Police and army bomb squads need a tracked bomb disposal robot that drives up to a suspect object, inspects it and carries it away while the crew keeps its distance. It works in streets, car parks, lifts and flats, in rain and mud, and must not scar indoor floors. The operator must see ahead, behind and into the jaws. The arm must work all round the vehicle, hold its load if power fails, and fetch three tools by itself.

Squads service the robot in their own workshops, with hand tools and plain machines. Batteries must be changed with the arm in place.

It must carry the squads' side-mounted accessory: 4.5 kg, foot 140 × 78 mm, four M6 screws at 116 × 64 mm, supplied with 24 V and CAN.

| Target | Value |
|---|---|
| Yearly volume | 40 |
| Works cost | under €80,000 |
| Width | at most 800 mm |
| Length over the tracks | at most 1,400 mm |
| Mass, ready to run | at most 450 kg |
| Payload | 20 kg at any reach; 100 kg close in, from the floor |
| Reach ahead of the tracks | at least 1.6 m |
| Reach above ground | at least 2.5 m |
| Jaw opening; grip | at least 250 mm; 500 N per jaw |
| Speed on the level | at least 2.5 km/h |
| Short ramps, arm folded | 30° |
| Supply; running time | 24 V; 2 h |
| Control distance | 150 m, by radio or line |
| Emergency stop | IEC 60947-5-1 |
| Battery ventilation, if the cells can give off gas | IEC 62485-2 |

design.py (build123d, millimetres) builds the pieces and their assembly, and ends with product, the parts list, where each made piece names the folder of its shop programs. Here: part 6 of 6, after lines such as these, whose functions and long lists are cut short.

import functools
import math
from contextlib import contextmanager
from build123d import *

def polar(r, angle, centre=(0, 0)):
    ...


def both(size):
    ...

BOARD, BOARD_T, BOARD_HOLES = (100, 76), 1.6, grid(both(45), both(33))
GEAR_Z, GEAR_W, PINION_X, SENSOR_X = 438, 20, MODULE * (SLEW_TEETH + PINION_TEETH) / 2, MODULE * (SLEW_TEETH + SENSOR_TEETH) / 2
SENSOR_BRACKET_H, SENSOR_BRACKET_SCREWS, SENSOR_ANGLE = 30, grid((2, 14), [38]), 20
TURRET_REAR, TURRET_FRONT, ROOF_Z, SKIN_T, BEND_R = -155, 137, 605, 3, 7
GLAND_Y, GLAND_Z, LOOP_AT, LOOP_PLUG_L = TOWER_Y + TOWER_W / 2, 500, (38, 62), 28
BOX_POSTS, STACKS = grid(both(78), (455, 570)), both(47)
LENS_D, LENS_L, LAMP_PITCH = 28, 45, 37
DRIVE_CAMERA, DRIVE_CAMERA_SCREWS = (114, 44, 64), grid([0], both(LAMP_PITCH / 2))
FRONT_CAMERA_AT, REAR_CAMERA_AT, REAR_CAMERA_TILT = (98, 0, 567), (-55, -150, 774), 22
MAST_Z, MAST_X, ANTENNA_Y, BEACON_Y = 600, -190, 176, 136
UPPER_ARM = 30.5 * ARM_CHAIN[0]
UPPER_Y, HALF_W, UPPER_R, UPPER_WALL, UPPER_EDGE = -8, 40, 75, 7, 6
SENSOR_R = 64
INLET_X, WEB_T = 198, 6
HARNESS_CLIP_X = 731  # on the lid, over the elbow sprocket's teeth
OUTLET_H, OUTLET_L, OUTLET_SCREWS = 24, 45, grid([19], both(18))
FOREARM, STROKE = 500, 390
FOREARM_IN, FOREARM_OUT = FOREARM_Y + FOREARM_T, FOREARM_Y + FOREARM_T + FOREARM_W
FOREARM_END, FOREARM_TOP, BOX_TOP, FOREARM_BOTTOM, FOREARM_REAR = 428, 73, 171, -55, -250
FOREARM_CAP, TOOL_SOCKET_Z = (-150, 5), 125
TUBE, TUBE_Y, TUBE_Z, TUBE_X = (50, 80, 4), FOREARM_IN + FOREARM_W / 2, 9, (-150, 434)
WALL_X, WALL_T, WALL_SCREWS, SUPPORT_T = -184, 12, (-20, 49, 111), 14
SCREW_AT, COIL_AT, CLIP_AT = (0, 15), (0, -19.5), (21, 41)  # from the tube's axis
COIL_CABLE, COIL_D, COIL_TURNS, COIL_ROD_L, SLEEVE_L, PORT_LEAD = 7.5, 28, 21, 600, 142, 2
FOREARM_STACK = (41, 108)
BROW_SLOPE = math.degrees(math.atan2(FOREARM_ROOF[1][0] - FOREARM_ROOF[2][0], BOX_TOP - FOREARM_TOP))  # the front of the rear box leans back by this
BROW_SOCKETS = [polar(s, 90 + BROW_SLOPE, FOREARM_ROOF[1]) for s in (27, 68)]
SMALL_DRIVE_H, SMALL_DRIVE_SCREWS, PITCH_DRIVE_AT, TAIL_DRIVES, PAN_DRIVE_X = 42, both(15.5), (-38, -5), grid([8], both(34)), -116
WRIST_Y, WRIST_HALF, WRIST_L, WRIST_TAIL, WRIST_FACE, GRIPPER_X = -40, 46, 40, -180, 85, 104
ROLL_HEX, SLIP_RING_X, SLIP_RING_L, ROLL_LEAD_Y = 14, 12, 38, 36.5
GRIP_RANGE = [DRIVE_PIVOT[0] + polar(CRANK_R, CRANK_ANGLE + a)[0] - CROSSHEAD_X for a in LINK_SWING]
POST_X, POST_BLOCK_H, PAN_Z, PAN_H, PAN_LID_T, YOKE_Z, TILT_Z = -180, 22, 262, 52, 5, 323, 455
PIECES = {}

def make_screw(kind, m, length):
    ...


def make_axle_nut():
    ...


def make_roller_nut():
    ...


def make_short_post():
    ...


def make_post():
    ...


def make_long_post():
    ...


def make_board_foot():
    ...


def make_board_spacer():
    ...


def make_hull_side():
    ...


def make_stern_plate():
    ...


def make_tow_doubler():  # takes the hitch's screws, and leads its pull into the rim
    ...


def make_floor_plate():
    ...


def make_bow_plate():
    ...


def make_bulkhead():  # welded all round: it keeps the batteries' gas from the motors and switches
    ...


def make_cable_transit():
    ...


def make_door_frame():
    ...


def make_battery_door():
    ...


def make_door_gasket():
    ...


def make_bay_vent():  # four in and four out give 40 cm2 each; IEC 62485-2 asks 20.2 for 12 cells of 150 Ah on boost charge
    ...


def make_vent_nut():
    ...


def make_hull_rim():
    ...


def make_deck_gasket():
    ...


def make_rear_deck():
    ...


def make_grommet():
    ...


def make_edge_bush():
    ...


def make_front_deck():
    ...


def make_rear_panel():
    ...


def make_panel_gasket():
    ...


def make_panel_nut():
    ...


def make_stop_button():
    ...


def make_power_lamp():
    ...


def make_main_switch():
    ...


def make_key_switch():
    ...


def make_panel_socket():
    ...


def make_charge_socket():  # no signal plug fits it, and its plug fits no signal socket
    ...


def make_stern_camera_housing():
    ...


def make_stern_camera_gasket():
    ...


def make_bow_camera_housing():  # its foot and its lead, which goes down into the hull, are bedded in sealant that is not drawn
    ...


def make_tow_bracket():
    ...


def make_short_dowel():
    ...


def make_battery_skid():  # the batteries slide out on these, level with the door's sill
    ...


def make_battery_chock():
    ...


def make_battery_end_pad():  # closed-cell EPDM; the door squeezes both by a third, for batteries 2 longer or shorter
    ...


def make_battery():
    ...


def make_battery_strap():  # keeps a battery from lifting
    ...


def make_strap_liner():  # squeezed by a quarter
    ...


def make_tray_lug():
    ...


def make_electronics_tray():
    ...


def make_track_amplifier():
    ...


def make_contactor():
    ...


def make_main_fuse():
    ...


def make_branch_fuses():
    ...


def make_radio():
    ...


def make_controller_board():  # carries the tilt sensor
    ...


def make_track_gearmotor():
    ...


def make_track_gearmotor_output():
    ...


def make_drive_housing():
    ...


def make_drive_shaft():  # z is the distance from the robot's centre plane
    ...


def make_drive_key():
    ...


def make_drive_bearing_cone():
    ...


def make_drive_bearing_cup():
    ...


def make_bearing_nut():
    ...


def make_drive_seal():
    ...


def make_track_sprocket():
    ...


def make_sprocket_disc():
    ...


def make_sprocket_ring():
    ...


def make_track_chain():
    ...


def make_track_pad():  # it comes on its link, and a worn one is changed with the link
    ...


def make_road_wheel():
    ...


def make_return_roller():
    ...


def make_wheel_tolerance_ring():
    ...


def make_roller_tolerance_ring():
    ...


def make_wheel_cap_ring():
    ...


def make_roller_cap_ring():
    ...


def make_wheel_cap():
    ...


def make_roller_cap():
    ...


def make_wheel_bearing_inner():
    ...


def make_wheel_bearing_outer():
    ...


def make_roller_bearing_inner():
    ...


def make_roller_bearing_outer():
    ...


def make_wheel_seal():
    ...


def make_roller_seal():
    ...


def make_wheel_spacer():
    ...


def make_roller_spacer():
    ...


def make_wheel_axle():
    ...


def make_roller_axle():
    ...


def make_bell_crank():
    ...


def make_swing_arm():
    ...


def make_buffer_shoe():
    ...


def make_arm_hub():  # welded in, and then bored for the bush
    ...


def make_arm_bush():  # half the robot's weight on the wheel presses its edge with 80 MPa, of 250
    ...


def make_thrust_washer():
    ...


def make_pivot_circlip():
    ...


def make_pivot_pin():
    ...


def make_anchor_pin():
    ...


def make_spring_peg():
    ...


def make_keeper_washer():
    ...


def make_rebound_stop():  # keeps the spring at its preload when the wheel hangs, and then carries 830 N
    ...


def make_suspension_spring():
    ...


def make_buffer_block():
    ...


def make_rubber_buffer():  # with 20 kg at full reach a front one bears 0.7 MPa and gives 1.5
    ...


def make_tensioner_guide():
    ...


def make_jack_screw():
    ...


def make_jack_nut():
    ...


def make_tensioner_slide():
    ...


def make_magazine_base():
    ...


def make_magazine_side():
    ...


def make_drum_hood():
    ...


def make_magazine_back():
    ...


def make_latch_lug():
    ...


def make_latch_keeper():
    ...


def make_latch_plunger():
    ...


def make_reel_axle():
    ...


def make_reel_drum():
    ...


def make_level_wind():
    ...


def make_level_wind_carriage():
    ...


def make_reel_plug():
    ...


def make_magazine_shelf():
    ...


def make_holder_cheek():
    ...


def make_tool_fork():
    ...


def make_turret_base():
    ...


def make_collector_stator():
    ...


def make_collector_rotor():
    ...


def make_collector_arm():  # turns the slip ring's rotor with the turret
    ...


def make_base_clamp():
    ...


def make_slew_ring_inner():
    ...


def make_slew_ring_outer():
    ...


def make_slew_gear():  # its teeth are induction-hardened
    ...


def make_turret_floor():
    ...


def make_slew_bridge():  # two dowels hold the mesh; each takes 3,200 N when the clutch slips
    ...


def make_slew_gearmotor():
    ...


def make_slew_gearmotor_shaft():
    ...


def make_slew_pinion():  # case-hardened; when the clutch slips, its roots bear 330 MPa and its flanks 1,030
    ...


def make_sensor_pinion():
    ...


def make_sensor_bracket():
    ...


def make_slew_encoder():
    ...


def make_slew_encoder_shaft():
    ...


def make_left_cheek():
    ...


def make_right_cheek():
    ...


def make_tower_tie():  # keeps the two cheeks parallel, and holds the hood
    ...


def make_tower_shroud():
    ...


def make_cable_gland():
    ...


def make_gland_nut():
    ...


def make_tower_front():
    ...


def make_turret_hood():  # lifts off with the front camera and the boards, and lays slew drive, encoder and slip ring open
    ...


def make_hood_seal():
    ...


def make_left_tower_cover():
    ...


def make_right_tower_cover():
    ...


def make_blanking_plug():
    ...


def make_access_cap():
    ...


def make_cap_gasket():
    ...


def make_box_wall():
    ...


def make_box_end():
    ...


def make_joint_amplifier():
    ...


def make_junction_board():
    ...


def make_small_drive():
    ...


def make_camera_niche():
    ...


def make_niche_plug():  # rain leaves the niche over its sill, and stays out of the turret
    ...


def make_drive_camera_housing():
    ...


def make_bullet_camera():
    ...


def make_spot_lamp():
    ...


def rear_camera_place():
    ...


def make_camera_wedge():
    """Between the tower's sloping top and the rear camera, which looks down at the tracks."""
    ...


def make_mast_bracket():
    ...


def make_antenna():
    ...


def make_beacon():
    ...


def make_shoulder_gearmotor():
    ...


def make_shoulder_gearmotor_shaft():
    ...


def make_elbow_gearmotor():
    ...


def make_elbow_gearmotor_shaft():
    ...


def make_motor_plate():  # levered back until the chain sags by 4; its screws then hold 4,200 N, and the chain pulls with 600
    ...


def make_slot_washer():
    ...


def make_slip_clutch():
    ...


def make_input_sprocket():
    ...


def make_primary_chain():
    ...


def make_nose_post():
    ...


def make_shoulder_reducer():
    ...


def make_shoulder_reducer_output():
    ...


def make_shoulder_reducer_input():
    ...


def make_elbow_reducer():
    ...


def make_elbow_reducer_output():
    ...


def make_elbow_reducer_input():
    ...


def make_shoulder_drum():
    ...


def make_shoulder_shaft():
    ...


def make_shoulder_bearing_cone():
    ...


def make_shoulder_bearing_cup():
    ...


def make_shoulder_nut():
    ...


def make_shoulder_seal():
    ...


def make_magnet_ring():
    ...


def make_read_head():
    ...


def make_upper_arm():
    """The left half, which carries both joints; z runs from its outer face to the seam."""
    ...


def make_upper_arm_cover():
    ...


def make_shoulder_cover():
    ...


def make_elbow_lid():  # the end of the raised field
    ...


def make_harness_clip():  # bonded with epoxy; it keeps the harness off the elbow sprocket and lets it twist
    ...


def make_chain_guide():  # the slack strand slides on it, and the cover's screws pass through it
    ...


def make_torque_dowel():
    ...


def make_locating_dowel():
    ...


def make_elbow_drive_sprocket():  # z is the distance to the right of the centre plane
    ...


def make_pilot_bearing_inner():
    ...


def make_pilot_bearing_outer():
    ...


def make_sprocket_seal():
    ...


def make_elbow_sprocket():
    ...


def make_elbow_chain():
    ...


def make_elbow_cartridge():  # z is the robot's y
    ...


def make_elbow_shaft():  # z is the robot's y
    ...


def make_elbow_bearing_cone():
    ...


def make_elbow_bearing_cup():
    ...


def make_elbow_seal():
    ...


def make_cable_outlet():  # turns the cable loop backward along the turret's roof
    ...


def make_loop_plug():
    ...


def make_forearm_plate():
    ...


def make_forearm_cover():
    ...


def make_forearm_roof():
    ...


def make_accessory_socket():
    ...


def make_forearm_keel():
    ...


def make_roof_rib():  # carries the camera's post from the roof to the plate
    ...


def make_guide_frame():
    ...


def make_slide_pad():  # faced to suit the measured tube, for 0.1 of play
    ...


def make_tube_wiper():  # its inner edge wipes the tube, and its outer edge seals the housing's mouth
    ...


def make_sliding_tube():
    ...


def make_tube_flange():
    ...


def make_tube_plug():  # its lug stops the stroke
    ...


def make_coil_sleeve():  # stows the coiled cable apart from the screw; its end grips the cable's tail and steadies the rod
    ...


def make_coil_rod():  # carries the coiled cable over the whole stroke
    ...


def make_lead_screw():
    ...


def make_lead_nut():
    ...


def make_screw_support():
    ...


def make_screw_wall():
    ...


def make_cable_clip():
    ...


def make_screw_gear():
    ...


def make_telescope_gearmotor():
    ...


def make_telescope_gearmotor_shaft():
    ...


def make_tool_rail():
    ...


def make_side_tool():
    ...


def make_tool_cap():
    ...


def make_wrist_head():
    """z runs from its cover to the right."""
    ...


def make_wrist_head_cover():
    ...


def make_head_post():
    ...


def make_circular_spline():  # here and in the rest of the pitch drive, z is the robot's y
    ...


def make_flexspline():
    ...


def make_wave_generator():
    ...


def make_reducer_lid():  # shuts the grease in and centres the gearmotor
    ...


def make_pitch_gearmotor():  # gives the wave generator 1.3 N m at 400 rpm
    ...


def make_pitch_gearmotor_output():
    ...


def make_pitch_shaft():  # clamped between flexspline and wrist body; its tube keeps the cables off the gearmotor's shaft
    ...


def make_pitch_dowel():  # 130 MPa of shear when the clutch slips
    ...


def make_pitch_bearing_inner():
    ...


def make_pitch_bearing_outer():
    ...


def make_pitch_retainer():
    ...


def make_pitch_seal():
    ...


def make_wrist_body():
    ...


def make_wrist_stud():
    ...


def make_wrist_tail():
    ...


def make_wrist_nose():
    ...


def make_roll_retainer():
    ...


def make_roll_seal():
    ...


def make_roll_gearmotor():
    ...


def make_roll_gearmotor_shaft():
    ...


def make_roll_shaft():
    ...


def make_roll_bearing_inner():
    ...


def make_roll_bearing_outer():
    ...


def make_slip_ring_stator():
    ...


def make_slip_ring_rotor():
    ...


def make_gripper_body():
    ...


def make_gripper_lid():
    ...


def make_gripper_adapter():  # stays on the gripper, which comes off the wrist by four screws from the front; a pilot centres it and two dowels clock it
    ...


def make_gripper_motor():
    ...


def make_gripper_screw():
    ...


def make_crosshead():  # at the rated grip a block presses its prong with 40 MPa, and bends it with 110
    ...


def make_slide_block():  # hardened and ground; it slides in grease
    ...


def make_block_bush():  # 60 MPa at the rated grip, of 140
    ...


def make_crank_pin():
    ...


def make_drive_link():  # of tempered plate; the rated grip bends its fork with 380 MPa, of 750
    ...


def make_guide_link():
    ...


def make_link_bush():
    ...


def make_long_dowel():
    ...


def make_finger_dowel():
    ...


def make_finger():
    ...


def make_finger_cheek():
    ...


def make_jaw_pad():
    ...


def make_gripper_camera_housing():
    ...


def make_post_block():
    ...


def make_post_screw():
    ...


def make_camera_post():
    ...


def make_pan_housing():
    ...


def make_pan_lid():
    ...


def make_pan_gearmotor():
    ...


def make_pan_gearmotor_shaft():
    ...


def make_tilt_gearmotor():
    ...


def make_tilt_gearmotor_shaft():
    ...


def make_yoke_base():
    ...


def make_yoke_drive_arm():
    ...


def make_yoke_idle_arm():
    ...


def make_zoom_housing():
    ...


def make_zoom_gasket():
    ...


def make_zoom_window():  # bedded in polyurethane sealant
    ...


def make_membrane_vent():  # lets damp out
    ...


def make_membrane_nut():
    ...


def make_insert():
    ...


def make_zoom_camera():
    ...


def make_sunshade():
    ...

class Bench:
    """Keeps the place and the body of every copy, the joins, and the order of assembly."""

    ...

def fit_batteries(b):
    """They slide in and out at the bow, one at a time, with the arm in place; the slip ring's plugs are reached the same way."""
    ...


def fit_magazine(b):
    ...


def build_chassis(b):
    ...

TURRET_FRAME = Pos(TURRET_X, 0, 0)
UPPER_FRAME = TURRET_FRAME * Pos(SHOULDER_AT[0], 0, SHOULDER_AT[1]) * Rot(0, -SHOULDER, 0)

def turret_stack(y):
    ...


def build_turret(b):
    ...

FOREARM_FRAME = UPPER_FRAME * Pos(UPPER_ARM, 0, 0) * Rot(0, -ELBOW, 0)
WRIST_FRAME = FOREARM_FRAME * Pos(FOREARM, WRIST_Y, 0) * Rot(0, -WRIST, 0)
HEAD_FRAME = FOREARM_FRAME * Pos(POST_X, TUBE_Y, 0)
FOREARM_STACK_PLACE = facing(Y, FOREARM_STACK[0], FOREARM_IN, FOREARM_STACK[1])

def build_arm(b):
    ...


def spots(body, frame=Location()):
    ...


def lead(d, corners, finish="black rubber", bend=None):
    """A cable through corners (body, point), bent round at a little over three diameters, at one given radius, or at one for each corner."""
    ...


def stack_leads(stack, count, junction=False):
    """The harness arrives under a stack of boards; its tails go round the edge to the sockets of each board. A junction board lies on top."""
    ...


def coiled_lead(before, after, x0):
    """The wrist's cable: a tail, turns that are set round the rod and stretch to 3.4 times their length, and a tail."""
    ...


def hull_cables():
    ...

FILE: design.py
def turret_cables():
    turret, arm, rear = spots("turret", TURRET_FRAME), spots("upper arm", UPPER_FRAME), spots("turret", TURRET_FRAME * rear_camera_place())
    stack, lens, mouth, level = TURRET_REAR - 10, LENS_L - DRIVE_CAMERA[2] / 2, LOOP_AT[0] - OUTLET_L, ROOF_Z + OUTLET_H
    return [
        lead(6, turret((stack - 1, -9, 548), (stack - 1, 9, 548))),  # two branches, CAN, the loop's cores and the beacon's, from stack to stack
        *[cable for y in STACKS for cable in stack_leads(spots("turret", TURRET_FRAME * turret_stack(y)), 2, junction=y < 0)],
        lead(6, turret((stack, -58, 525), (-PINION_X, -58, 525), (-PINION_X, -34, 525))),  # slew motor
        lead(4, turret((stack, -46, 500), (-60, -46, 500), (25, -46, 482), (*polar(60, SENSOR_ANGLE), 482), (*polar(SENSOR_X - 18, SENSOR_ANGLE), 482))),  # slew encoder
        lead(8, turret((stack, 63, 486), (-25, 63, 470), (-25, 140.5, 466), (-13, 140.5, 489.5))),  # shoulder motor
        lead(8, turret((stack, -63, 486), (-25, -63, 470), (-25, -140.5, 466), (16, -140.5, 544))),  # elbow motor
        lead(3, turret((stack, 48, 488), (-12, 48, 484), (-12, 85, 468), (-12, GLAND_Y - 2, 468), (-110, GLAND_Y - 2, GLAND_Z),
                       (MAST_X, GLAND_Y - 2, GLAND_Z), (MAST_X, BEACON_Y, 560), (MAST_X, BEACON_Y, MAST_Z - 14))),  # beacon
        *[lead(3, turret((stack, 4 * k - 52, 543), (-120, 4 * k - 52, 543), (-30, 4 * k - 52, 567), (45, k * LAMP_PITCH, 567),
                         (FRONT_CAMERA_AT[0] - lens, k * LAMP_PITCH, 567))) for k in (-1, 0, 1)],  # front camera and lamps
        lead(4, turret((stack, -52, 512), (-12, -52, 474), (-12, -GLAND_Y, 474), (-110, -GLAND_Y, GLAND_Z), (-187, -GLAND_Y, GLAND_Z), (-187, -GLAND_Y, 530),
                         (-160, -135, 630), (-101, -116, 733), (5, -116, 743)) + rear((52, 0, 0), (lens, 0, 0))),  # rear camera, and on to its lamps
        *[lead(2.5, rear((lens, s * 3.25, 0), (44, s * 3.25, 0), (44, s * LAMP_PITCH, 0), (lens, s * LAMP_PITCH, 0))) for s in both(1)],
        lead(9, turret((stack, LOOP_AT[1], 540), (*LOOP_AT, 540), (*LOOP_AT, level), (mouth + 15, LOOP_AT[1], level))),  # to the loop
        lead(20, turret((mouth - LOOP_PLUG_L, LOOP_AT[1], level), (-132, LOOP_AT[1], level), (-132, 80, 925))
             + arm((INLET_X, 81, 0), (INLET_X, UPPER_Y + LOOP_PLUG_L, 0)), bend=(0, 85, 125, 60, 0)),
    ]


def arm_cables():
    arm, forearm, tube = spots("upper arm", UPPER_FRAME), spots("forearm", FOREARM_FRAME), spots("tube", FOREARM_FRAME)
    head, camera, wrist, gripper = spots("forearm", HEAD_FRAME), spots("camera", HEAD_FRAME), spots("wrist", WRIST_FRAME), spots("gripper", WRIST_FRAME)
    yoke = spots("yoke", HEAD_FRAME)
    boards = [FOREARM_IN + 10 + k * (20 + BOARD_T) for k in range(3)]
    edge, top, coil_x, coil_z, coil_r = FOREARM_STACK[0] - BOARD[0] / 2, boards[2] + 5, WALL_X + WALL_T + 5, TUBE_Z + COIL_AT[1], (COIL_D - COIL_CABLE) / 2
    clip_y, drive_x, drive_z = TUBE_Y + CLIP_AT[0] + 10, FOREARM + PITCH_DRIVE_AT[0], PITCH_DRIVE_AT[1]
    return [
        lead(9, arm((INLET_X + 2, UPPER_Y - 15, 0), (INLET_X + 2, -53, 0), (560, -53, 0), (660, -79, 0), (HARNESS_CLIP_X - 20, -79, 0), (HARNESS_CLIP_X - 9, -82, 0), (UPPER_ARM + 9, -82, 0), (UPPER_ARM + 9, -42, 0))
             + forearm((-5.4, 35.4, -7.4), (60, 35.4, 80))),  # through the upper arm and the hollow elbow
        lead(2.5, arm((INLET_X - 6, UPPER_Y - 15, 0), (INLET_X - 6, -50, 0), (SENSOR_R, -50, 0), (SENSOR_R, -37, 0))),  # shoulder encoder
        lead(2.5, forearm((0, 37, SENSOR_R), (0, 52, SENSOR_R), (0, 52, 82), (0, boards[0] + BOARD_T, 82))),  # elbow encoder
        *stack_leads(spots("forearm", FOREARM_FRAME * FOREARM_STACK_PLACE), 3, junction=True),
        lead(7, forearm((edge, boards[1], 141), (-30, boards[1], 148), (-70, boards[1], 148), (-70, boards[1], 124.5))),  # telescope motor
        lead(5, forearm((edge, top, 134), (-60, top, 134), (-120, TUBE_Y, 134), (-202, TUBE_Y, 134), (-220, TUBE_Y, TOOL_SOCKET_Z), (FOREARM_REAR + 21, TUBE_Y, TOOL_SOCKET_Z))),  # tool socket: supply, enable line, CAN, video
        *[lead(3, forearm((x, TUBE_Y, z), (x - 6, TUBE_Y + 8, z - 2), (edge + BOARD[0], boards[2], z - 4))) for x, z in (polar(-8, BROW_SLOPE, at) for at in BROW_SOCKETS)],  # accessory sockets: supply and CAN
        lead(4, forearm((FOREARM_REAR - 22, TUBE_Y, TOOL_SOCKET_Z), (-294, TUBE_Y, TOOL_SOCKET_Z), (-294, 125, 140), (-120, 150, 195), (-30, 170, 108), (10, 170, 108)), bend=20),  # sight
        lead(4, forearm((edge, boards[0], 145), (-100, boards[0], 145)) + head((-3, -5, 145), (-3, -5, 273), (PAN_DRIVE_X + 6, -7, 273))),  # pan drive
        lead(4, head((PAN_DRIVE_X + 6, 0, 297), (-95, 0, 297))),  # and its motor
        lead(6, forearm((edge, top, 145), (-100, top, 145)) + head((0, 0, 145)) + yoke((0, 0, 365), (-180, 0, 365))
             + camera((-180, 0, TILT_Z - 24), (-120, 0, TILT_Z - 24), (-90, -10, TILT_Z - 24), (24, -10, TILT_Z - 24))),  # overview camera with its RS-485 pair, through the hollow pan shaft
        lead(3, camera((24, -12, TILT_Z), (-20, -12, TILT_Z), (-20, 1, TILT_Z))),  # and on to the tilt motor
        coiled_lead(forearm((edge, top + 2, 126), (-60, clip_y, 126), (coil_x, clip_y, 126), (coil_x, clip_y, coil_z - coil_r), (coil_x, TUBE_Y, coil_z - coil_r)),
                    forearm((14, TUBE_Y - coil_r, coil_z)) + tube((20, TUBE_Y - coil_r, coil_z), (330, TUBE_Y - coil_r, coil_z),
                                                                  (360, 61, coil_z - 10), (390, 74, coil_z - 10), (420, 78, coil_z), (drive_x - 6, 78, coil_z)), coil_x),  # to the pitch drive
        lead(5, tube((drive_x - 6, 82, drive_z + 3), (FOREARM - 75, 82, drive_z + 3), (FOREARM - 95, 77.5, 8.5))),  # and its motor
        *[lead(d, tube((drive_x + 6, 99.5, drive_z + z))
               + wrist((1.8, 99.5 - WRIST_Y, z), (1.8, ROLL_LEAD_Y + 2, z), (x, ROLL_LEAD_Y + 2, z), (x, 36, 34), (x, 20, 34)))
          for d, z, x in ((4.5, 2.2, -60), (4, -2.2, -66))],  # its supply pair and its signal cores go on through the pitch shaft, to the roll drive
        lead(5, wrist((-WRIST_L - SMALL_DRIVE_H, 8, 36), (-163, 0, 39), (-163, 0, 22))),  # roll motor
        lead(5, wrist((-62, -4, 34), (-62, -20, 30), (-62, -33, 14), (-62, -33, -14), (-62, -20, -30), (-62, -4, -34))),  # on to the grip drive
        lead(4.5, wrist((-72, 20, -34), (-72, 35, -34), (-72, 33.4, 0), (-7, 33.4, 0), (4, 23, 0), (SLIP_RING_X, 23, 0))),  # and to the slip ring
        lead(4, gripper((50, 17, -1.5), (57, 15, -1.5), (62.5, 0, -1.5), (104, 0, -1.5), (116, 0, -11.5), (166, 0, -11.5), (186, 15, -15), (274, 15, -15), (284, 11.7, -11.7))),  # gripper motor
        lead(2.5, gripper((50, 17, 2), (58, 15, 2), (61, 0, 2), (106, 0, 2), (118, 0, 10), (137, 0, 10), (137, 0, 43), (171, 0, 43))),  # gripper camera
    ]


if __name__ == "__main__":
    bench = Bench()
    build_chassis(bench)
    build_turret(bench)
    build_arm(bench)
    fit_magazine(bench)
    fit_batteries(bench)
    at = bench.places
    assembly = Compound(children=[
        *[place * make_stern_plate() for place in at["Stern plate"]],  # Stern plate
        *[place * make_floor_plate() for place in at["Floor plate"]],  # Floor plate
        *[place * make_bulkhead() for place in at["Bulkhead"]],  # Bulkhead
        *[place * make_door_frame() for place in at["Door frame"]],  # Door frame
        *[place * make_battery_skid() for place in at["Battery skid"]],  # Battery skid
        *[place * make_battery_strap() for place in at["Battery strap"]],  # Battery strap
        *[place * make_hull_side() for place in at["Hull side"]],  # Hull side
        *[place * make_tow_doubler() for place in at["Tow doubler"]],  # Tow doubler
        *[place * make_tray_lug() for place in at["Tray lug"]],  # Tray lug
        *[place * make_hull_rim() for place in at["Hull rim"]],  # Hull rim
        *[place * make_bay_vent() for place in at["Bay vent"]],  # Bay vent
        *[place * make_vent_nut() for place in at["Vent nut"]],  # Vent nut
        *[place * make_anchor_pin() for place in at["Anchor pin"]],  # Anchor pin
        *[place * make_axle_nut() for place in at["Axle nut"]],  # Axle nut
        *[place * make_thrust_washer() for place in at["Thrust washer"]],  # Thrust washer
        *[place * make_swing_arm() for place in at["Swing arm"]],  # Swing arm
        *[place * make_arm_hub() for place in at["Arm hub"]],  # Arm hub
        *[place * make_buffer_shoe() for place in at["Buffer shoe"]],  # Buffer shoe
        *[place * make_arm_bush() for place in at["Arm bush"]],  # Arm bush
        *[place * make_wheel_axle() for place in at["Wheel axle"]],  # Wheel axle
        *[place * make_pivot_circlip() for place in at["Pivot circlip"]],  # Pivot circlip
        *[place * make_buffer_block() for place in at["Buffer block"]],  # Buffer block
        *[place * make_rubber_buffer() for place in at["Rubber buffer"]],  # Rubber buffer
        *[place * make_rebound_stop() for place in at["Rebound stop"]],  # Rebound stop
        *[place * make_roller_nut() for place in at["Roller nut"]],  # Roller nut
        *[place * make_bell_crank() for place in at["Bell crank"]],  # Bell crank
        *[place * make_spring_peg() for place in at["Spring peg"]],  # Spring peg
        *[place * make_pivot_pin() for place in at["Pivot pin"]],  # Pivot pin
        *[place * make_tensioner_slide() for place in at["Tensioner slide"]],  # Tensioner slide
        *[place * make_tensioner_guide() for place in at["Tensioner guide"]],  # Tensioner guide
        *[place * make_jack_screw() for place in at["Jack screw"]],  # Jack screw
        *[place * make_jack_nut() for place in at["Jack nut"]],  # Jack nut
        *[place * make_roller_axle() for place in at["Roller axle"]],  # Roller axle
        *[place * make_suspension_spring() for place in at["Suspension spring"]],  # Suspension spring
        *[place * make_keeper_washer() for place in at["Keeper washer"]],  # Keeper washer
        *[place * make_road_wheel() for place in at["Road wheel"]],  # Road wheel
        *[place * make_wheel_tolerance_ring() for place in at["Wheel tolerance ring"]],  # Wheel tolerance ring
        *[place * make_wheel_bearing_inner() for place in at["Wheel bearing inner"]],  # Wheel bearing inner
        *[place * make_wheel_bearing_outer() for place in at["Wheel bearing outer"]],  # Wheel bearing outer
        *[place * make_wheel_spacer() for place in at["Wheel spacer"]],  # Wheel spacer
        *[place * make_wheel_seal() for place in at["Wheel seal"]],  # Wheel seal
        *[place * make_wheel_cap() for place in at["Wheel cap"]],  # Wheel cap
        *[place * make_wheel_cap_ring() for place in at["Wheel cap ring"]],  # Wheel cap ring
        *[place * make_return_roller() for place in at["Return roller"]],  # Return roller
        *[place * make_roller_tolerance_ring() for place in at["Roller tolerance ring"]],  # Roller tolerance ring
        *[place * make_roller_bearing_inner() for place in at["Roller bearing inner"]],  # Roller bearing inner
        *[place * make_roller_bearing_outer() for place in at["Roller bearing outer"]],  # Roller bearing outer
        *[place * make_roller_spacer() for place in at["Roller spacer"]],  # Roller spacer
        *[place * make_roller_seal() for place in at["Roller seal"]],  # Roller seal
        *[place * make_roller_cap() for place in at["Roller cap"]],  # Roller cap
        *[place * make_roller_cap_ring() for place in at["Roller cap ring"]],  # Roller cap ring
        *[place * make_track_gearmotor() for place in at["Track gearmotor"]],  # Track gearmotor
        *[place * make_track_gearmotor_output() for place in at["Track gearmotor output"]],  # Track gearmotor output
        *[place * make_drive_housing() for place in at["Drive housing"]],  # Drive housing
        *[place * make_drive_bearing_cone() for place in at["Drive bearing cone"]],  # Drive bearing cone
        *[place * make_drive_bearing_cup() for place in at["Drive bearing cup"]],  # Drive bearing cup
        *[place * make_drive_seal() for place in at["Drive seal"]],  # Drive seal
        *[place * make_drive_shaft() for place in at["Drive shaft"]],  # Drive shaft
        *[place * make_bearing_nut() for place in at["Bearing nut"]],  # Bearing nut
        *[place * make_drive_key() for place in at["Drive key"]],  # Drive key
        *[place * make_track_sprocket() for place in at["Track sprocket"]],  # Track sprocket
        *[place * make_sprocket_ring() for place in at["Sprocket ring"]],  # Sprocket ring
        *[place * make_sprocket_disc() for place in at["Sprocket disc"]],  # Sprocket disc
        *[place * make_track_chain() for place in at["Track chain"]],  # Track chain
        *[place * make_track_pad() for place in at["Track pad"]],  # Track pad
        *[place * make_cable_transit() for place in at["Cable transit"]],  # Cable transit
        *[place * make_panel_gasket() for place in at["Panel gasket"]],  # Panel gasket
        *[place * make_rear_panel() for place in at["Rear panel"]],  # Rear panel
        *[place * make_main_switch() for place in at["Main switch"]],  # Main switch
        *[place * make_panel_nut() for place in at["Panel nut"]],  # Panel nut
        *[place * make_power_lamp() for place in at["Power lamp"]],  # Power lamp
        *[place * make_stop_button() for place in at["Stop button"]],  # Stop button
        *[place * make_key_switch() for place in at["Key switch"]],  # Key switch
        *[place * make_charge_socket() for place in at["Charge socket"]],  # Charge socket
        *[place * make_panel_socket() for place in at["Panel socket"]],  # Panel socket
        *[place * make_stern_camera_gasket() for place in at["Stern camera gasket"]],  # Stern camera gasket
        *[place * make_stern_camera_housing() for place in at["Stern camera housing"]],  # Stern camera housing
        *[place * make_bow_camera_housing() for place in at["Bow camera housing"]],  # Bow camera housing
        *[place * make_tow_bracket() for place in at["Tow bracket"]],  # Tow bracket
        *[place * make_short_dowel() for place in at["Short dowel"]],  # Short dowel
        *[place * make_electronics_tray() for place in at["Electronics tray"]],  # Electronics tray
        *[place * make_track_amplifier() for place in at["Track amplifier"]],  # Track amplifier
        *[place * make_contactor() for place in at["Contactor"]],  # Contactor
        *[place * make_main_fuse() for place in at["Main fuse"]],  # Main fuse
        *[place * make_branch_fuses() for place in at["Branch fuses"]],  # Branch fuses
        *[place * make_radio() for place in at["Radio"]],  # Radio
        *[place * make_board_foot() for place in at["Board foot"]],  # Board foot
        *[place * make_controller_board() for place in at["Controller board"]],  # Controller board
        *[place * make_deck_gasket() for place in at["Deck gasket"]],  # Deck gasket
        *[place * make_rear_deck() for place in at["Rear deck"]],  # Rear deck
        *[place * make_reel_plug() for place in at["Reel plug"]],  # Reel plug
        *[place * make_front_deck() for place in at["Front deck"]],  # Front deck
        *[place * make_turret_floor() for place in at["Turret floor"]],  # Turret floor
        *[place * make_slew_ring_inner() for place in at["Slew ring inner"]],  # Slew ring inner
        *[place * make_slew_ring_outer() for place in at["Slew ring outer"]],  # Slew ring outer
        *[place * make_slew_gear() for place in at["Slew gear"]],  # Slew gear
        *[place * make_torque_dowel() for place in at["Torque dowel"]],  # Torque dowel
        *[place * make_slew_bridge() for place in at["Slew bridge"]],  # Slew bridge
        *[place * make_slew_gearmotor() for place in at["Slew gearmotor"]],  # Slew gearmotor
        *[place * make_slew_gearmotor_shaft() for place in at["Slew gearmotor shaft"]],  # Slew gearmotor shaft

        *[place * make_slew_pinion() for place in at["Slew pinion"]],  # Slew pinion
        *[place * make_sensor_bracket() for place in at["Sensor bracket"]],  # Sensor bracket
        *[place * make_slew_encoder() for place in at["Slew encoder"]],  # Slew encoder
        *[place * make_slew_encoder_shaft() for place in at["Slew encoder shaft"]],  # Slew encoder shaft
        *[place * make_sensor_pinion() for place in at["Sensor pinion"]],  # Sensor pinion
        *[place * make_left_cheek() for place in at["Left cheek"]],  # Left cheek
        *[place * make_tower_shroud() for place in at["Tower shroud"]],  # Tower shroud
        *[place * make_tower_front() for place in at["Tower front"]],  # Tower front
        *[place * make_mast_bracket() for place in at["Mast bracket"]],  # Mast bracket
        *[place * make_cable_gland() for place in at["Cable gland"]],  # Cable gland
        *[place * make_gland_nut() for place in at["Gland nut"]],  # Gland nut
        *[place * make_tower_tie() for place in at["Tower tie"]],  # Tower tie
        *[place * make_shoulder_drum() for place in at["Shoulder drum"]],  # Shoulder drum
        *[place * make_shoulder_bearing_cone() for place in at["Shoulder bearing cone"]],  # Shoulder bearing cone
        *[place * make_shoulder_bearing_cup() for place in at["Shoulder bearing cup"]],  # Shoulder bearing cup
        *[place * make_shoulder_seal() for place in at["Shoulder seal"]],  # Shoulder seal
        *[place * make_magnet_ring() for place in at["Magnet ring"]],  # Magnet ring
        *[place * make_upper_arm() for place in at["Upper arm"]],  # Upper arm
        *[place * make_shoulder_shaft() for place in at["Shoulder shaft"]],  # Shoulder shaft
        *[place * make_read_head() for place in at["Read head"]],  # Read head
        *[place * make_elbow_cartridge() for place in at["Elbow cartridge"]],  # Elbow cartridge
        *[place * make_elbow_bearing_cone() for place in at["Elbow bearing cone"]],  # Elbow bearing cone
        *[place * make_elbow_bearing_cup() for place in at["Elbow bearing cup"]],  # Elbow bearing cup
        *[place * make_elbow_seal() for place in at["Elbow seal"]],  # Elbow seal
        *[place * make_elbow_shaft() for place in at["Elbow shaft"]],  # Elbow shaft
        *[place * make_elbow_sprocket() for place in at["Elbow sprocket"]],  # Elbow sprocket
        *[place * make_pilot_bearing_inner() for place in at["Pilot bearing inner"]],  # Pilot bearing inner
        *[place * make_pilot_bearing_outer() for place in at["Pilot bearing outer"]],  # Pilot bearing outer
        *[place * make_elbow_drive_sprocket() for place in at["Elbow drive sprocket"]],  # Elbow drive sprocket
        *[place * make_elbow_chain() for place in at["Elbow chain"]],  # Elbow chain
        *[place * make_loop_plug() for place in at["Loop plug"]],  # Loop plug
        *[place * make_locating_dowel() for place in at["Locating dowel"]],  # Locating dowel
        *[place * make_chain_guide() for place in at["Chain guide"]],  # Chain guide
        *[place * make_shoulder_cover() for place in at["Shoulder cover"]],  # Shoulder cover
        *[place * make_upper_arm_cover() for place in at["Upper arm cover"]],  # Upper arm cover
        *[place * make_elbow_lid() for place in at["Elbow lid"]],  # Elbow lid
        *[place * make_harness_clip() for place in at["Harness clip"]],  # Harness clip
        *[place * make_sprocket_seal() for place in at["Sprocket seal"]],  # Sprocket seal
        *[place * make_shoulder_nut() for place in at["Shoulder nut"]],  # Shoulder nut
        *[place * make_shoulder_reducer() for place in at["Shoulder reducer"]],  # Shoulder reducer
        *[place * make_shoulder_reducer_output() for place in at["Shoulder reducer output"]],  # Shoulder reducer output
        *[place * make_shoulder_reducer_input() for place in at["Shoulder reducer input"]],  # Shoulder reducer input
        *[place * make_motor_plate() for place in at["Motor plate"]],  # Motor plate
        *[place * make_shoulder_gearmotor() for place in at["Shoulder gearmotor"]],  # Shoulder gearmotor
        *[place * make_shoulder_gearmotor_shaft() for place in at["Shoulder gearmotor shaft"]],  # Shoulder gearmotor shaft
        *[place * make_slot_washer() for place in at["Slot washer"]],  # Slot washer
        *[place * make_slip_clutch() for place in at["Slip clutch"]],  # Slip clutch
        *[place * make_input_sprocket() for place in at["Input sprocket"]],  # Input sprocket
        *[place * make_primary_chain() for place in at["Primary chain"]],  # Primary chain
        *[place * make_post() for place in at["Post"]],  # Post
        *[place * make_nose_post() for place in at["Nose post"]],  # Nose post
        *[place * make_left_tower_cover() for place in at["Left tower cover"]],  # Left tower cover
        *[place * make_cap_gasket() for place in at["Cap gasket"]],  # Cap gasket
        *[place * make_access_cap() for place in at["Access cap"]],  # Access cap
        *[place * make_right_cheek() for place in at["Right cheek"]],  # Right cheek
        *[place * make_camera_wedge() for place in at["Camera wedge"]],  # Camera wedge
        *[place * make_drive_camera_housing() for place in at["Drive camera housing"]],  # Drive camera housing
        *[place * make_spot_lamp() for place in at["Spot lamp"]],  # Spot lamp
        *[place * make_bullet_camera() for place in at["Bullet camera"]],  # Bullet camera
        *[place * make_elbow_reducer() for place in at["Elbow reducer"]],  # Elbow reducer
        *[place * make_elbow_reducer_output() for place in at["Elbow reducer output"]],  # Elbow reducer output
        *[place * make_elbow_reducer_input() for place in at["Elbow reducer input"]],  # Elbow reducer input
        *[place * make_elbow_gearmotor() for place in at["Elbow gearmotor"]],  # Elbow gearmotor
        *[place * make_elbow_gearmotor_shaft() for place in at["Elbow gearmotor shaft"]],  # Elbow gearmotor shaft
        *[place * make_right_tower_cover() for place in at["Right tower cover"]],  # Right tower cover
        *[place * make_blanking_plug() for place in at["Blanking plug"]],  # Blanking plug
        *[place * make_antenna() for place in at["Antenna"]],  # Antenna
        *[place * make_beacon() for place in at["Beacon"]],  # Beacon
        *[place * make_turret_base() for place in at["Turret base"]],  # Turret base
        *[place * make_base_clamp() for place in at["Base clamp"]],  # Base clamp
        *[place * make_collector_stator() for place in at["Collector stator"]],  # Collector stator
        *[place * make_collector_rotor() for place in at["Collector rotor"]],  # Collector rotor
        *[place * make_collector_arm() for place in at["Collector arm"]],  # Collector arm
        *[place * make_turret_hood() for place in at["Turret hood"]],  # Turret hood
        *[place * make_hood_seal() for place in at["Hood seal"]],  # Hood seal
        *[place * make_edge_bush() for place in at["Edge bush"]],  # Edge bush
        *[place * make_cable_outlet() for place in at["Cable outlet"]],  # Cable outlet
        *[place * make_camera_niche() for place in at["Camera niche"]],  # Camera niche
        *[place * make_niche_plug() for place in at["Niche plug"]],  # Niche plug
        *[place * make_joint_amplifier() for place in at["Joint amplifier"]],  # Joint amplifier
        *[place * make_board_spacer() for place in at["Board spacer"]],  # Board spacer
        *[place * make_junction_board() for place in at["Junction board"]],  # Junction board
        *[place * make_long_post() for place in at["Long post"]],  # Long post
        *[place * make_box_wall() for place in at["Box wall"]],  # Box wall
        *[place * make_box_end() for place in at["Box end"]],  # Box end
        *[place * make_forearm_plate() for place in at["Forearm plate"]],  # Forearm plate
        *[place * make_forearm_roof() for place in at["Forearm roof"]],  # Forearm roof
        *[place * make_forearm_keel() for place in at["Forearm keel"]],  # Forearm keel
        *[place * make_roof_rib() for place in at["Roof rib"]],  # Roof rib
        *[place * make_post_block() for place in at["Post block"]],  # Post block
        *[place * make_accessory_socket() for place in at["Accessory socket"]],  # Accessory socket
        *[place * make_short_post() for place in at["Short post"]],  # Short post
        *[place * make_sliding_tube() for place in at["Sliding tube"]],  # Sliding tube
        *[place * make_tube_flange() for place in at["Tube flange"]],  # Tube flange
        *[place * make_wrist_head() for place in at["Wrist head"]],  # Wrist head
        *[place * make_pitch_bearing_inner() for place in at["Pitch bearing inner"]],  # Pitch bearing inner
        *[place * make_pitch_bearing_outer() for place in at["Pitch bearing outer"]],  # Pitch bearing outer
        *[place * make_pitch_retainer() for place in at["Pitch retainer"]],  # Pitch retainer
        *[place * make_pitch_seal() for place in at["Pitch seal"]],  # Pitch seal
        *[place * make_pitch_shaft() for place in at["Pitch shaft"]],  # Pitch shaft
        *[place * make_pitch_dowel() for place in at["Pitch dowel"]],  # Pitch dowel
        *[place * make_wrist_body() for place in at["Wrist body"]],  # Wrist body
        *[place * make_flexspline() for place in at["Flexspline"]],  # Flexspline
        *[place * make_circular_spline() for place in at["Circular spline"]],  # Circular spline
        *[place * make_reducer_lid() for place in at["Reducer lid"]],  # Reducer lid
        *[place * make_pitch_gearmotor() for place in at["Pitch gearmotor"]],  # Pitch gearmotor
        *[place * make_pitch_gearmotor_output() for place in at["Pitch gearmotor output"]],  # Pitch gearmotor output
        *[place * make_wave_generator() for place in at["Wave generator"]],  # Wave generator
        *[place * make_small_drive() for place in at["Small drive"]],  # Small drive
        *[place * make_head_post() for place in at["Head post"]],  # Head post
        *[place * make_guide_frame() for place in at["Guide frame"]],  # Guide frame
        *[place * make_slide_pad() for place in at["Slide pad"]],  # Slide pad
        *[place * make_tube_wiper() for place in at["Tube wiper"]],  # Tube wiper
        *[place * make_tube_plug() for place in at["Tube plug"]],  # Tube plug
        *[place * make_lead_nut() for place in at["Lead nut"]],  # Lead nut
        *[place * make_coil_sleeve() for place in at["Coil sleeve"]],  # Coil sleeve
        *[place * make_screw_wall() for place in at["Screw wall"]],  # Screw wall
        *[place * make_screw_support() for place in at["Screw support"]],  # Screw support
        *[place * make_lead_screw() for place in at["Lead screw"]],  # Lead screw
        *[place * make_coil_rod() for place in at["Coil rod"]],  # Coil rod
        *[place * make_cable_clip() for place in at["Cable clip"]],  # Cable clip
        *[place * make_telescope_gearmotor() for place in at["Telescope gearmotor"]],  # Telescope gearmotor
        *[place * make_telescope_gearmotor_shaft() for place in at["Telescope gearmotor shaft"]],  # Telescope gearmotor shaft
        *[place * make_screw_gear() for place in at["Screw gear"]],  # Screw gear
        *[place * make_forearm_cover() for place in at["Forearm cover"]],  # Forearm cover
        *[place * make_tool_rail() for place in at["Tool rail"]],  # Tool rail
        *[place * make_roll_gearmotor() for place in at["Roll gearmotor"]],  # Roll gearmotor
        *[place * make_roll_gearmotor_shaft() for place in at["Roll gearmotor shaft"]],  # Roll gearmotor shaft
        *[place * make_wrist_tail() for place in at["Wrist tail"]],  # Wrist tail
        *[place * make_wrist_stud() for place in at["Wrist stud"]],  # Wrist stud
        *[place * make_wrist_nose() for place in at["Wrist nose"]],  # Wrist nose
        *[place * make_roll_shaft() for place in at["Roll shaft"]],  # Roll shaft
        *[place * make_roll_retainer() for place in at["Roll retainer"]],  # Roll retainer
        *[place * make_roll_seal() for place in at["Roll seal"]],  # Roll seal
        *[place * make_roll_bearing_inner() for place in at["Roll bearing inner"]],  # Roll bearing inner
        *[place * make_roll_bearing_outer() for place in at["Roll bearing outer"]],  # Roll bearing outer
        *[place * make_slip_ring_rotor() for place in at["Slip ring rotor"]],  # Slip ring rotor
        *[place * make_slip_ring_stator() for place in at["Slip ring stator"]],  # Slip ring stator
        *[place * make_gripper_body() for place in at["Gripper body"]],  # Gripper body
        *[place * make_gripper_motor() for place in at["Gripper motor"]],  # Gripper motor
        *[place * make_gripper_screw() for place in at["Gripper screw"]],  # Gripper screw
        *[place * make_crosshead() for place in at["Crosshead"]],  # Crosshead
        *[place * make_drive_link() for place in at["Drive link"]],  # Drive link
        *[place * make_link_bush() for place in at["Link bush"]],  # Link bush
        *[place * make_slide_block() for place in at["Slide block"]],  # Slide block
        *[place * make_block_bush() for place in at["Block bush"]],  # Block bush
        *[place * make_crank_pin() for place in at["Crank pin"]],  # Crank pin
        *[place * make_guide_link() for place in at["Guide link"]],  # Guide link
        *[place * make_gripper_lid() for place in at["Gripper lid"]],  # Gripper lid
        *[place * make_long_dowel() for place in at["Long dowel"]],  # Long dowel
        *[place * make_finger() for place in at["Finger"]],  # Finger
        *[place * make_finger_dowel() for place in at["Finger dowel"]],  # Finger dowel
        *[place * make_finger_cheek() for place in at["Finger cheek"]],  # Finger cheek
        *[place * make_jaw_pad() for place in at["Jaw pad"]],  # Jaw pad
        *[place * make_gripper_adapter() for place in at["Gripper adapter"]],  # Gripper adapter
        *[place * make_gripper_camera_housing() for place in at["Gripper camera housing"]],  # Gripper camera housing
        *[place * make_wrist_head_cover() for place in at["Wrist head cover"]],  # Wrist head cover
        *[place * make_side_tool() for place in at["Side tool"]],  # Side tool
        *[place * make_tool_cap() for place in at["Tool cap"]],  # Tool cap
        *[place * make_camera_post() for place in at["Camera post"]],  # Camera post
        *[place * make_pan_housing() for place in at["Pan housing"]],  # Pan housing
        *[place * make_pan_lid() for place in at["Pan lid"]],  # Pan lid
        *[place * make_pan_gearmotor() for place in at["Pan gearmotor"]],  # Pan gearmotor
        *[place * make_pan_gearmotor_shaft() for place in at["Pan gearmotor shaft"]],  # Pan gearmotor shaft
        *[place * make_yoke_base() for place in at["Yoke base"]],  # Yoke base
        *[place * make_grommet() for place in at["Grommet"]],  # Grommet
        *[place * make_yoke_idle_arm() for place in at["Yoke idle arm"]],  # Yoke idle arm
        *[place * make_zoom_housing() for place in at["Zoom housing"]],  # Zoom housing
        *[place * make_insert() for place in at["Insert"]],  # Insert
        *[place * make_zoom_window() for place in at["Zoom window"]],  # Zoom window
        *[place * make_membrane_vent() for place in at["Membrane vent"]],  # Membrane vent
        *[place * make_membrane_nut() for place in at["Membrane nut"]],  # Membrane nut
        *[place * make_tilt_gearmotor() for place in at["Tilt gearmotor"]],  # Tilt gearmotor
        *[place * make_tilt_gearmotor_shaft() for place in at["Tilt gearmotor shaft"]],  # Tilt gearmotor shaft
        *[place * make_zoom_camera() for place in at["Zoom camera"]],  # Zoom camera
        *[place * make_zoom_gasket() for place in at["Zoom gasket"]],  # Zoom gasket
        *[place * make_sunshade() for place in at["Sunshade"]],  # Sunshade
        *[place * make_yoke_drive_arm() for place in at["Yoke drive arm"]],  # Yoke drive arm
        *[place * make_post_screw() for place in at["Post screw"]],  # Post screw
        *[place * make_magazine_base() for place in at["Magazine base"]],  # Magazine base
        *[place * make_latch_lug() for place in at["Latch lug"]],  # Latch lug
        *[place * make_magazine_back() for place in at["Magazine back"]],  # Magazine back
        *[place * make_magazine_side() for place in at["Magazine side"]],  # Magazine side
        *[place * make_drum_hood() for place in at["Drum hood"]],  # Drum hood
        *[place * make_latch_keeper() for place in at["Latch keeper"]],  # Latch keeper
        *[place * make_level_wind() for place in at["Level wind"]],  # Level wind
        *[place * make_level_wind_carriage() for place in at["Level wind carriage"]],  # Level wind carriage
        *[place * make_reel_axle() for place in at["Reel axle"]],  # Reel axle
        *[place * make_reel_drum() for place in at["Reel drum"]],  # Reel drum
        *[place * make_latch_plunger() for place in at["Latch plunger"]],  # Latch plunger
        *[place * make_magazine_shelf() for place in at["Magazine shelf"]],  # Magazine shelf
        *[place * make_holder_cheek() for place in at["Holder cheek"]],  # Holder cheek
        *[place * make_tool_fork() for place in at["Tool fork"]],  # Tool fork
        *[place * make_battery_chock() for place in at["Battery chock"]],  # Battery chock
        *[place * make_strap_liner() for place in at["Strap liner"]],  # Strap liner
        *[place * make_battery_end_pad() for place in at["Battery end pad"]],  # Battery end pad
        *[place * make_battery() for place in at["Battery"]],  # Battery
        *[place * make_door_gasket() for place in at["Door gasket"]],  # Door gasket
        *[place * make_battery_door() for place in at["Battery door"]],  # Battery door
        *[place * make_bow_plate() for place in at["Bow plate"]],  # Bow plate
        *[place * make_screw("Button screw", 4, 6) for place in at["Button screw M4x6"]],  # Button screw M4x6
        *[place * make_screw("Button screw", 4, 10) for place in at["Button screw M4x10"]],  # Button screw M4x10
        *[place * make_screw("Button screw", 4, 12) for place in at["Button screw M4x12"]],  # Button screw M4x12
        *[place * make_screw("Button screw", 5, 10) for place in at["Button screw M5x10"]],  # Button screw M5x10
        *[place * make_screw("Button screw", 5, 12) for place in at["Button screw M5x12"]],  # Button screw M5x12
        *[place * make_screw("Button screw", 5, 14) for place in at["Button screw M5x14"]],  # Button screw M5x14
        *[place * make_screw("Button screw", 5, 20) for place in at["Button screw M5x20"]],  # Button screw M5x20
        *[place * make_screw("Button screw", 6, 16) for place in at["Button screw M6x16"]],  # Button screw M6x16
        *[place * make_screw("Button screw", 6, 20) for place in at["Button screw M6x20"]],  # Button screw M6x20
        *[place * make_screw("Button screw", 6, 40) for place in at["Button screw M6x40"]],  # Button screw M6x40
        *[place * make_screw("Button screw", 8, 20) for place in at["Button screw M8x20"]],  # Button screw M8x20
        *[place * make_screw("Cap screw", 3, 6) for place in at["Cap screw M3x6"]],  # Cap screw M3x6
        *[place * make_screw("Cap screw", 3, 8) for place in at["Cap screw M3x8"]],  # Cap screw M3x8
        *[place * make_screw("Cap screw", 3, 10) for place in at["Cap screw M3x10"]],  # Cap screw M3x10
        *[place * make_screw("Cap screw", 4, 8) for place in at["Cap screw M4x8"]],  # Cap screw M4x8
        *[place * make_screw("Cap screw", 4, 12) for place in at["Cap screw M4x12"]],  # Cap screw M4x12
        *[place * make_screw("Cap screw", 4, 16) for place in at["Cap screw M4x16"]],  # Cap screw M4x16
        *[place * make_screw("Cap screw", 4, 20) for place in at["Cap screw M4x20"]],  # Cap screw M4x20
        *[place * make_screw("Cap screw", 4, 25) for place in at["Cap screw M4x25"]],  # Cap screw M4x25
        *[place * make_screw("Cap screw", 4, 40) for place in at["Cap screw M4x40"]],  # Cap screw M4x40
        *[place * make_screw("Cap screw", 4, 50) for place in at["Cap screw M4x50"]],  # Cap screw M4x50
        *[place * make_screw("Cap screw", 4, 60) for place in at["Cap screw M4x60"]],  # Cap screw M4x60
        *[place * make_screw("Cap screw", 5, 12) for place in at["Cap screw M5x12"]],  # Cap screw M5x12
        *[place * make_screw("Cap screw", 5, 16) for place in at["Cap screw M5x16"]],  # Cap screw M5x16
        *[place * make_screw("Cap screw", 5, 18) for place in at["Cap screw M5x18"]],  # Cap screw M5x18
        *[place * make_screw("Cap screw", 5, 20) for place in at["Cap screw M5x20"]],  # Cap screw M5x20
        *[place * make_screw("Cap screw", 5, 30) for place in at["Cap screw M5x30"]],  # Cap screw M5x30
        *[place * make_screw("Cap screw", 5, 50) for place in at["Cap screw M5x50"]],  # Cap screw M5x50
        *[place * make_screw("Cap screw", 6, 10) for place in at["Cap screw M6x10"]],  # Cap screw M6x10
        *[place * make_screw("Cap screw", 6, 16) for place in at["Cap screw M6x16"]],  # Cap screw M6x16
        *[place * make_screw("Cap screw", 6, 20) for place in at["Cap screw M6x20"]],  # Cap screw M6x20
        *[place * make_screw("Cap screw", 6, 25) for place in at["Cap screw M6x25"]],  # Cap screw M6x25
        *[place * make_screw("Cap screw", 6, 35) for place in at["Cap screw M6x35"]],  # Cap screw M6x35
        *[place * make_screw("Cap screw", 6, 40) for place in at["Cap screw M6x40"]],  # Cap screw M6x40
        *[place * make_screw("Cap screw", 6, 45) for place in at["Cap screw M6x45"]],  # Cap screw M6x45
        *[place * make_screw("Cap screw", 6, 70) for place in at["Cap screw M6x70"]],  # Cap screw M6x70
        *[place * make_screw("Cap screw", 8, 18) for place in at["Cap screw M8x18"]],  # Cap screw M8x18
        *[place * make_screw("Cap screw", 8, 20) for place in at["Cap screw M8x20"]],  # Cap screw M8x20
        *[place * make_screw("Cap screw", 8, 25) for place in at["Cap screw M8x25"]],  # Cap screw M8x25
        *[place * make_screw("Cap screw", 8, 30) for place in at["Cap screw M8x30"]],  # Cap screw M8x30
        *[place * make_screw("Cap screw", 8, 35) for place in at["Cap screw M8x35"]],  # Cap screw M8x35
        *[place * make_screw("Cap screw", 8, 40) for place in at["Cap screw M8x40"]],  # Cap screw M8x40
        *[place * make_screw("Cap screw", 8, 45) for place in at["Cap screw M8x45"]],  # Cap screw M8x45
        *[place * make_screw("Cap screw", 8, 70) for place in at["Cap screw M8x70"]],  # Cap screw M8x70
        *[place * make_screw("Cap screw", 8, 90) for place in at["Cap screw M8x90"]],  # Cap screw M8x90
        *[place * make_screw("Countersunk screw", 4, 16) for place in at["Countersunk screw M4x16"]],  # Countersunk screw M4x16
        *[place * make_screw("Countersunk screw", 5, 16) for place in at["Countersunk screw M5x16"]],  # Countersunk screw M5x16
        *[place * make_screw("Countersunk screw", 6, 16) for place in at["Countersunk screw M6x16"]],  # Countersunk screw M6x16
        *[place * make_screw("Countersunk screw", 6, 30) for place in at["Countersunk screw M6x30"]],  # Countersunk screw M6x30
        *[place * make_screw("Set screw", 5, 8) for place in at["Set screw M5x8"]],  # Set screw M5x8
        *[place * make_screw("Set screw", 5, 12) for place in at["Set screw M5x12"]],  # Set screw M5x12
        *[place * make_screw("Set screw", 5, 16) for place in at["Set screw M5x16"]],  # Set screw M5x16
        *[place * make_screw("Set screw", 5, 20) for place in at["Set screw M5x20"]],  # Set screw M5x20
        *[place * make_screw("Set screw", 6, 6) for place in at["Set screw M6x6"]],  # Set screw M6x6
    ])
    product = {
        "name": "Tracked bomb disposal robot",
        "yearly": 40,

        "pieces": PIECES,
        "bodies": bench.bodies,
        "joins": bench.joins,
        "joints": bench.joints,
        "stops": bench.stops,
        "loops": bench.loops,
        "couples": bench.couples,
        "springs": bench.springs,
        "bends": bench.bends,
        "drives": bench.drives,
        "tolerances": {"together": [  # screwed together, and their dowel holes reamed in line
            ["Upper arm", "Shoulder shaft"], ["Wrist body", "Pitch shaft"], ["Gripper body", "Gripper lid"]]},
        "tools": [{"on": "Gripper body-1", "at": list((WRIST_FRAME * Pos(395, 0, 0)).position), "payload_kg": 20}],
        # Supply: two 12 V 150 Ah batteries in series, 24 V, through a 150 A fuse and the main switch, in 25 mm2.
        # Drive rail: 24 V, 150 A, behind the contactor, whose coil the stop button and the controller can each cut.
        #   Each track: an 80 A amplifier in the hull; one cable with 16 mm2 cores, brake and encoder.
        #   Reel and level wind: drives of their own, through a 5 A fuse and the plug in the deck.
        #   Arm: 6 mm2 through a 40 A fuse and the slip ring to the 41 A terminal of the turret's junction board, which has four fused branches.
        #   Shoulder, elbow, turret (15, 10 and 8 A, brushless): a joint amplifier each (three-phase, 20 A, brake output, Hall and encoder inputs)
        #   behind the turret, in 2.5 mm2 from branches of 20, 20 and 15 A.
        #   The fourth branch, 20 A in 2.5 mm2, feeds the forearm's junction board through the loop (2 poles for this rail; 10 for control rail, CAN,
        #   video and the shoulder's read head), the upper arm and the hollow elbow.
        #   Telescope (10 A, brushless) and camera tilt (1 A, brushed): two more joint amplifiers, each on a branch of that board.
        #   Wrist pitch, roll and grip (5, 4 and 5 A): a small drive beside each motor, fed in 1.5 mm2 from its 15 A branch; camera pan likewise, from
        #   the last, which there has a 5 A fuse. So the coiled cable has seven cores: this rail, control rail, CAN and video.
        #   The wrist's slip ring passes 8 for the grip motor and 3 for the camera.
        #   Each motor's cable also carries its Hall sensors, brake and encoder; the slew encoder and the two read heads have leads of their own.
        # Charger: 28 V, 20 A, from a socket of its own kind through a 25 A fuse to the main fuse.
        # Control rail: 24 V, 3 A, behind a 5 A fuse and the key switch: controller board, junction boards, radio, seven cameras, four lamps, beacon, power lamp.
        # Video: the forearm's junction board picks the overview, sight or gripper camera; the turret's picks that signal or the front or rear camera,
        #   and sends it through a coaxial way of the slip ring to the radio, which picks it or the bow or stern camera. The boards' switched outputs work the lamps and the side tool's enable line.
        #   The forearm's board also turns zoom and focus commands from CAN into RS-485, on a pair in the overview camera's cable.
        # Logic rail: 5 V, 0.1 A, from a switching regulator on each board. All boards and drives share one CAN bus. There is no fan: an amplifier loses 3 W at 15 A.
        "cables": hull_cables() + turret_cables() + arm_cables(),
        "order": bench.order,
        "show": [
            {"move": {"left track": 180, "right track": 180, "reel": 350, "level wind": 40, "grip": GRIP_RANGE[1], "camera pan": 30}, "seconds": 1.2},
            {"move": {"shoulder": -22, "elbow": -6, "telescope": 300, "wrist pitch": -15, "camera pan": 0, "camera tilt": -20}, "seconds": 1.5},
            {"move": {"grip": 3}, "seconds": 0.6},
            {"move": {"shoulder": 30, "elbow": 5, "telescope": 0, "wrist pitch": 10, "wrist roll": 90, "camera tilt": 0}, "seconds": 1.5},
            {"move": {"turret": 70, "left track": 0, "right track": 0, "reel": 0, "level wind": 0}, "seconds": 1.4},
        ],
        "spec": {"grams": 375000, "volts": 24, "size": [None, 685, None], "run_hours": 2},
    }
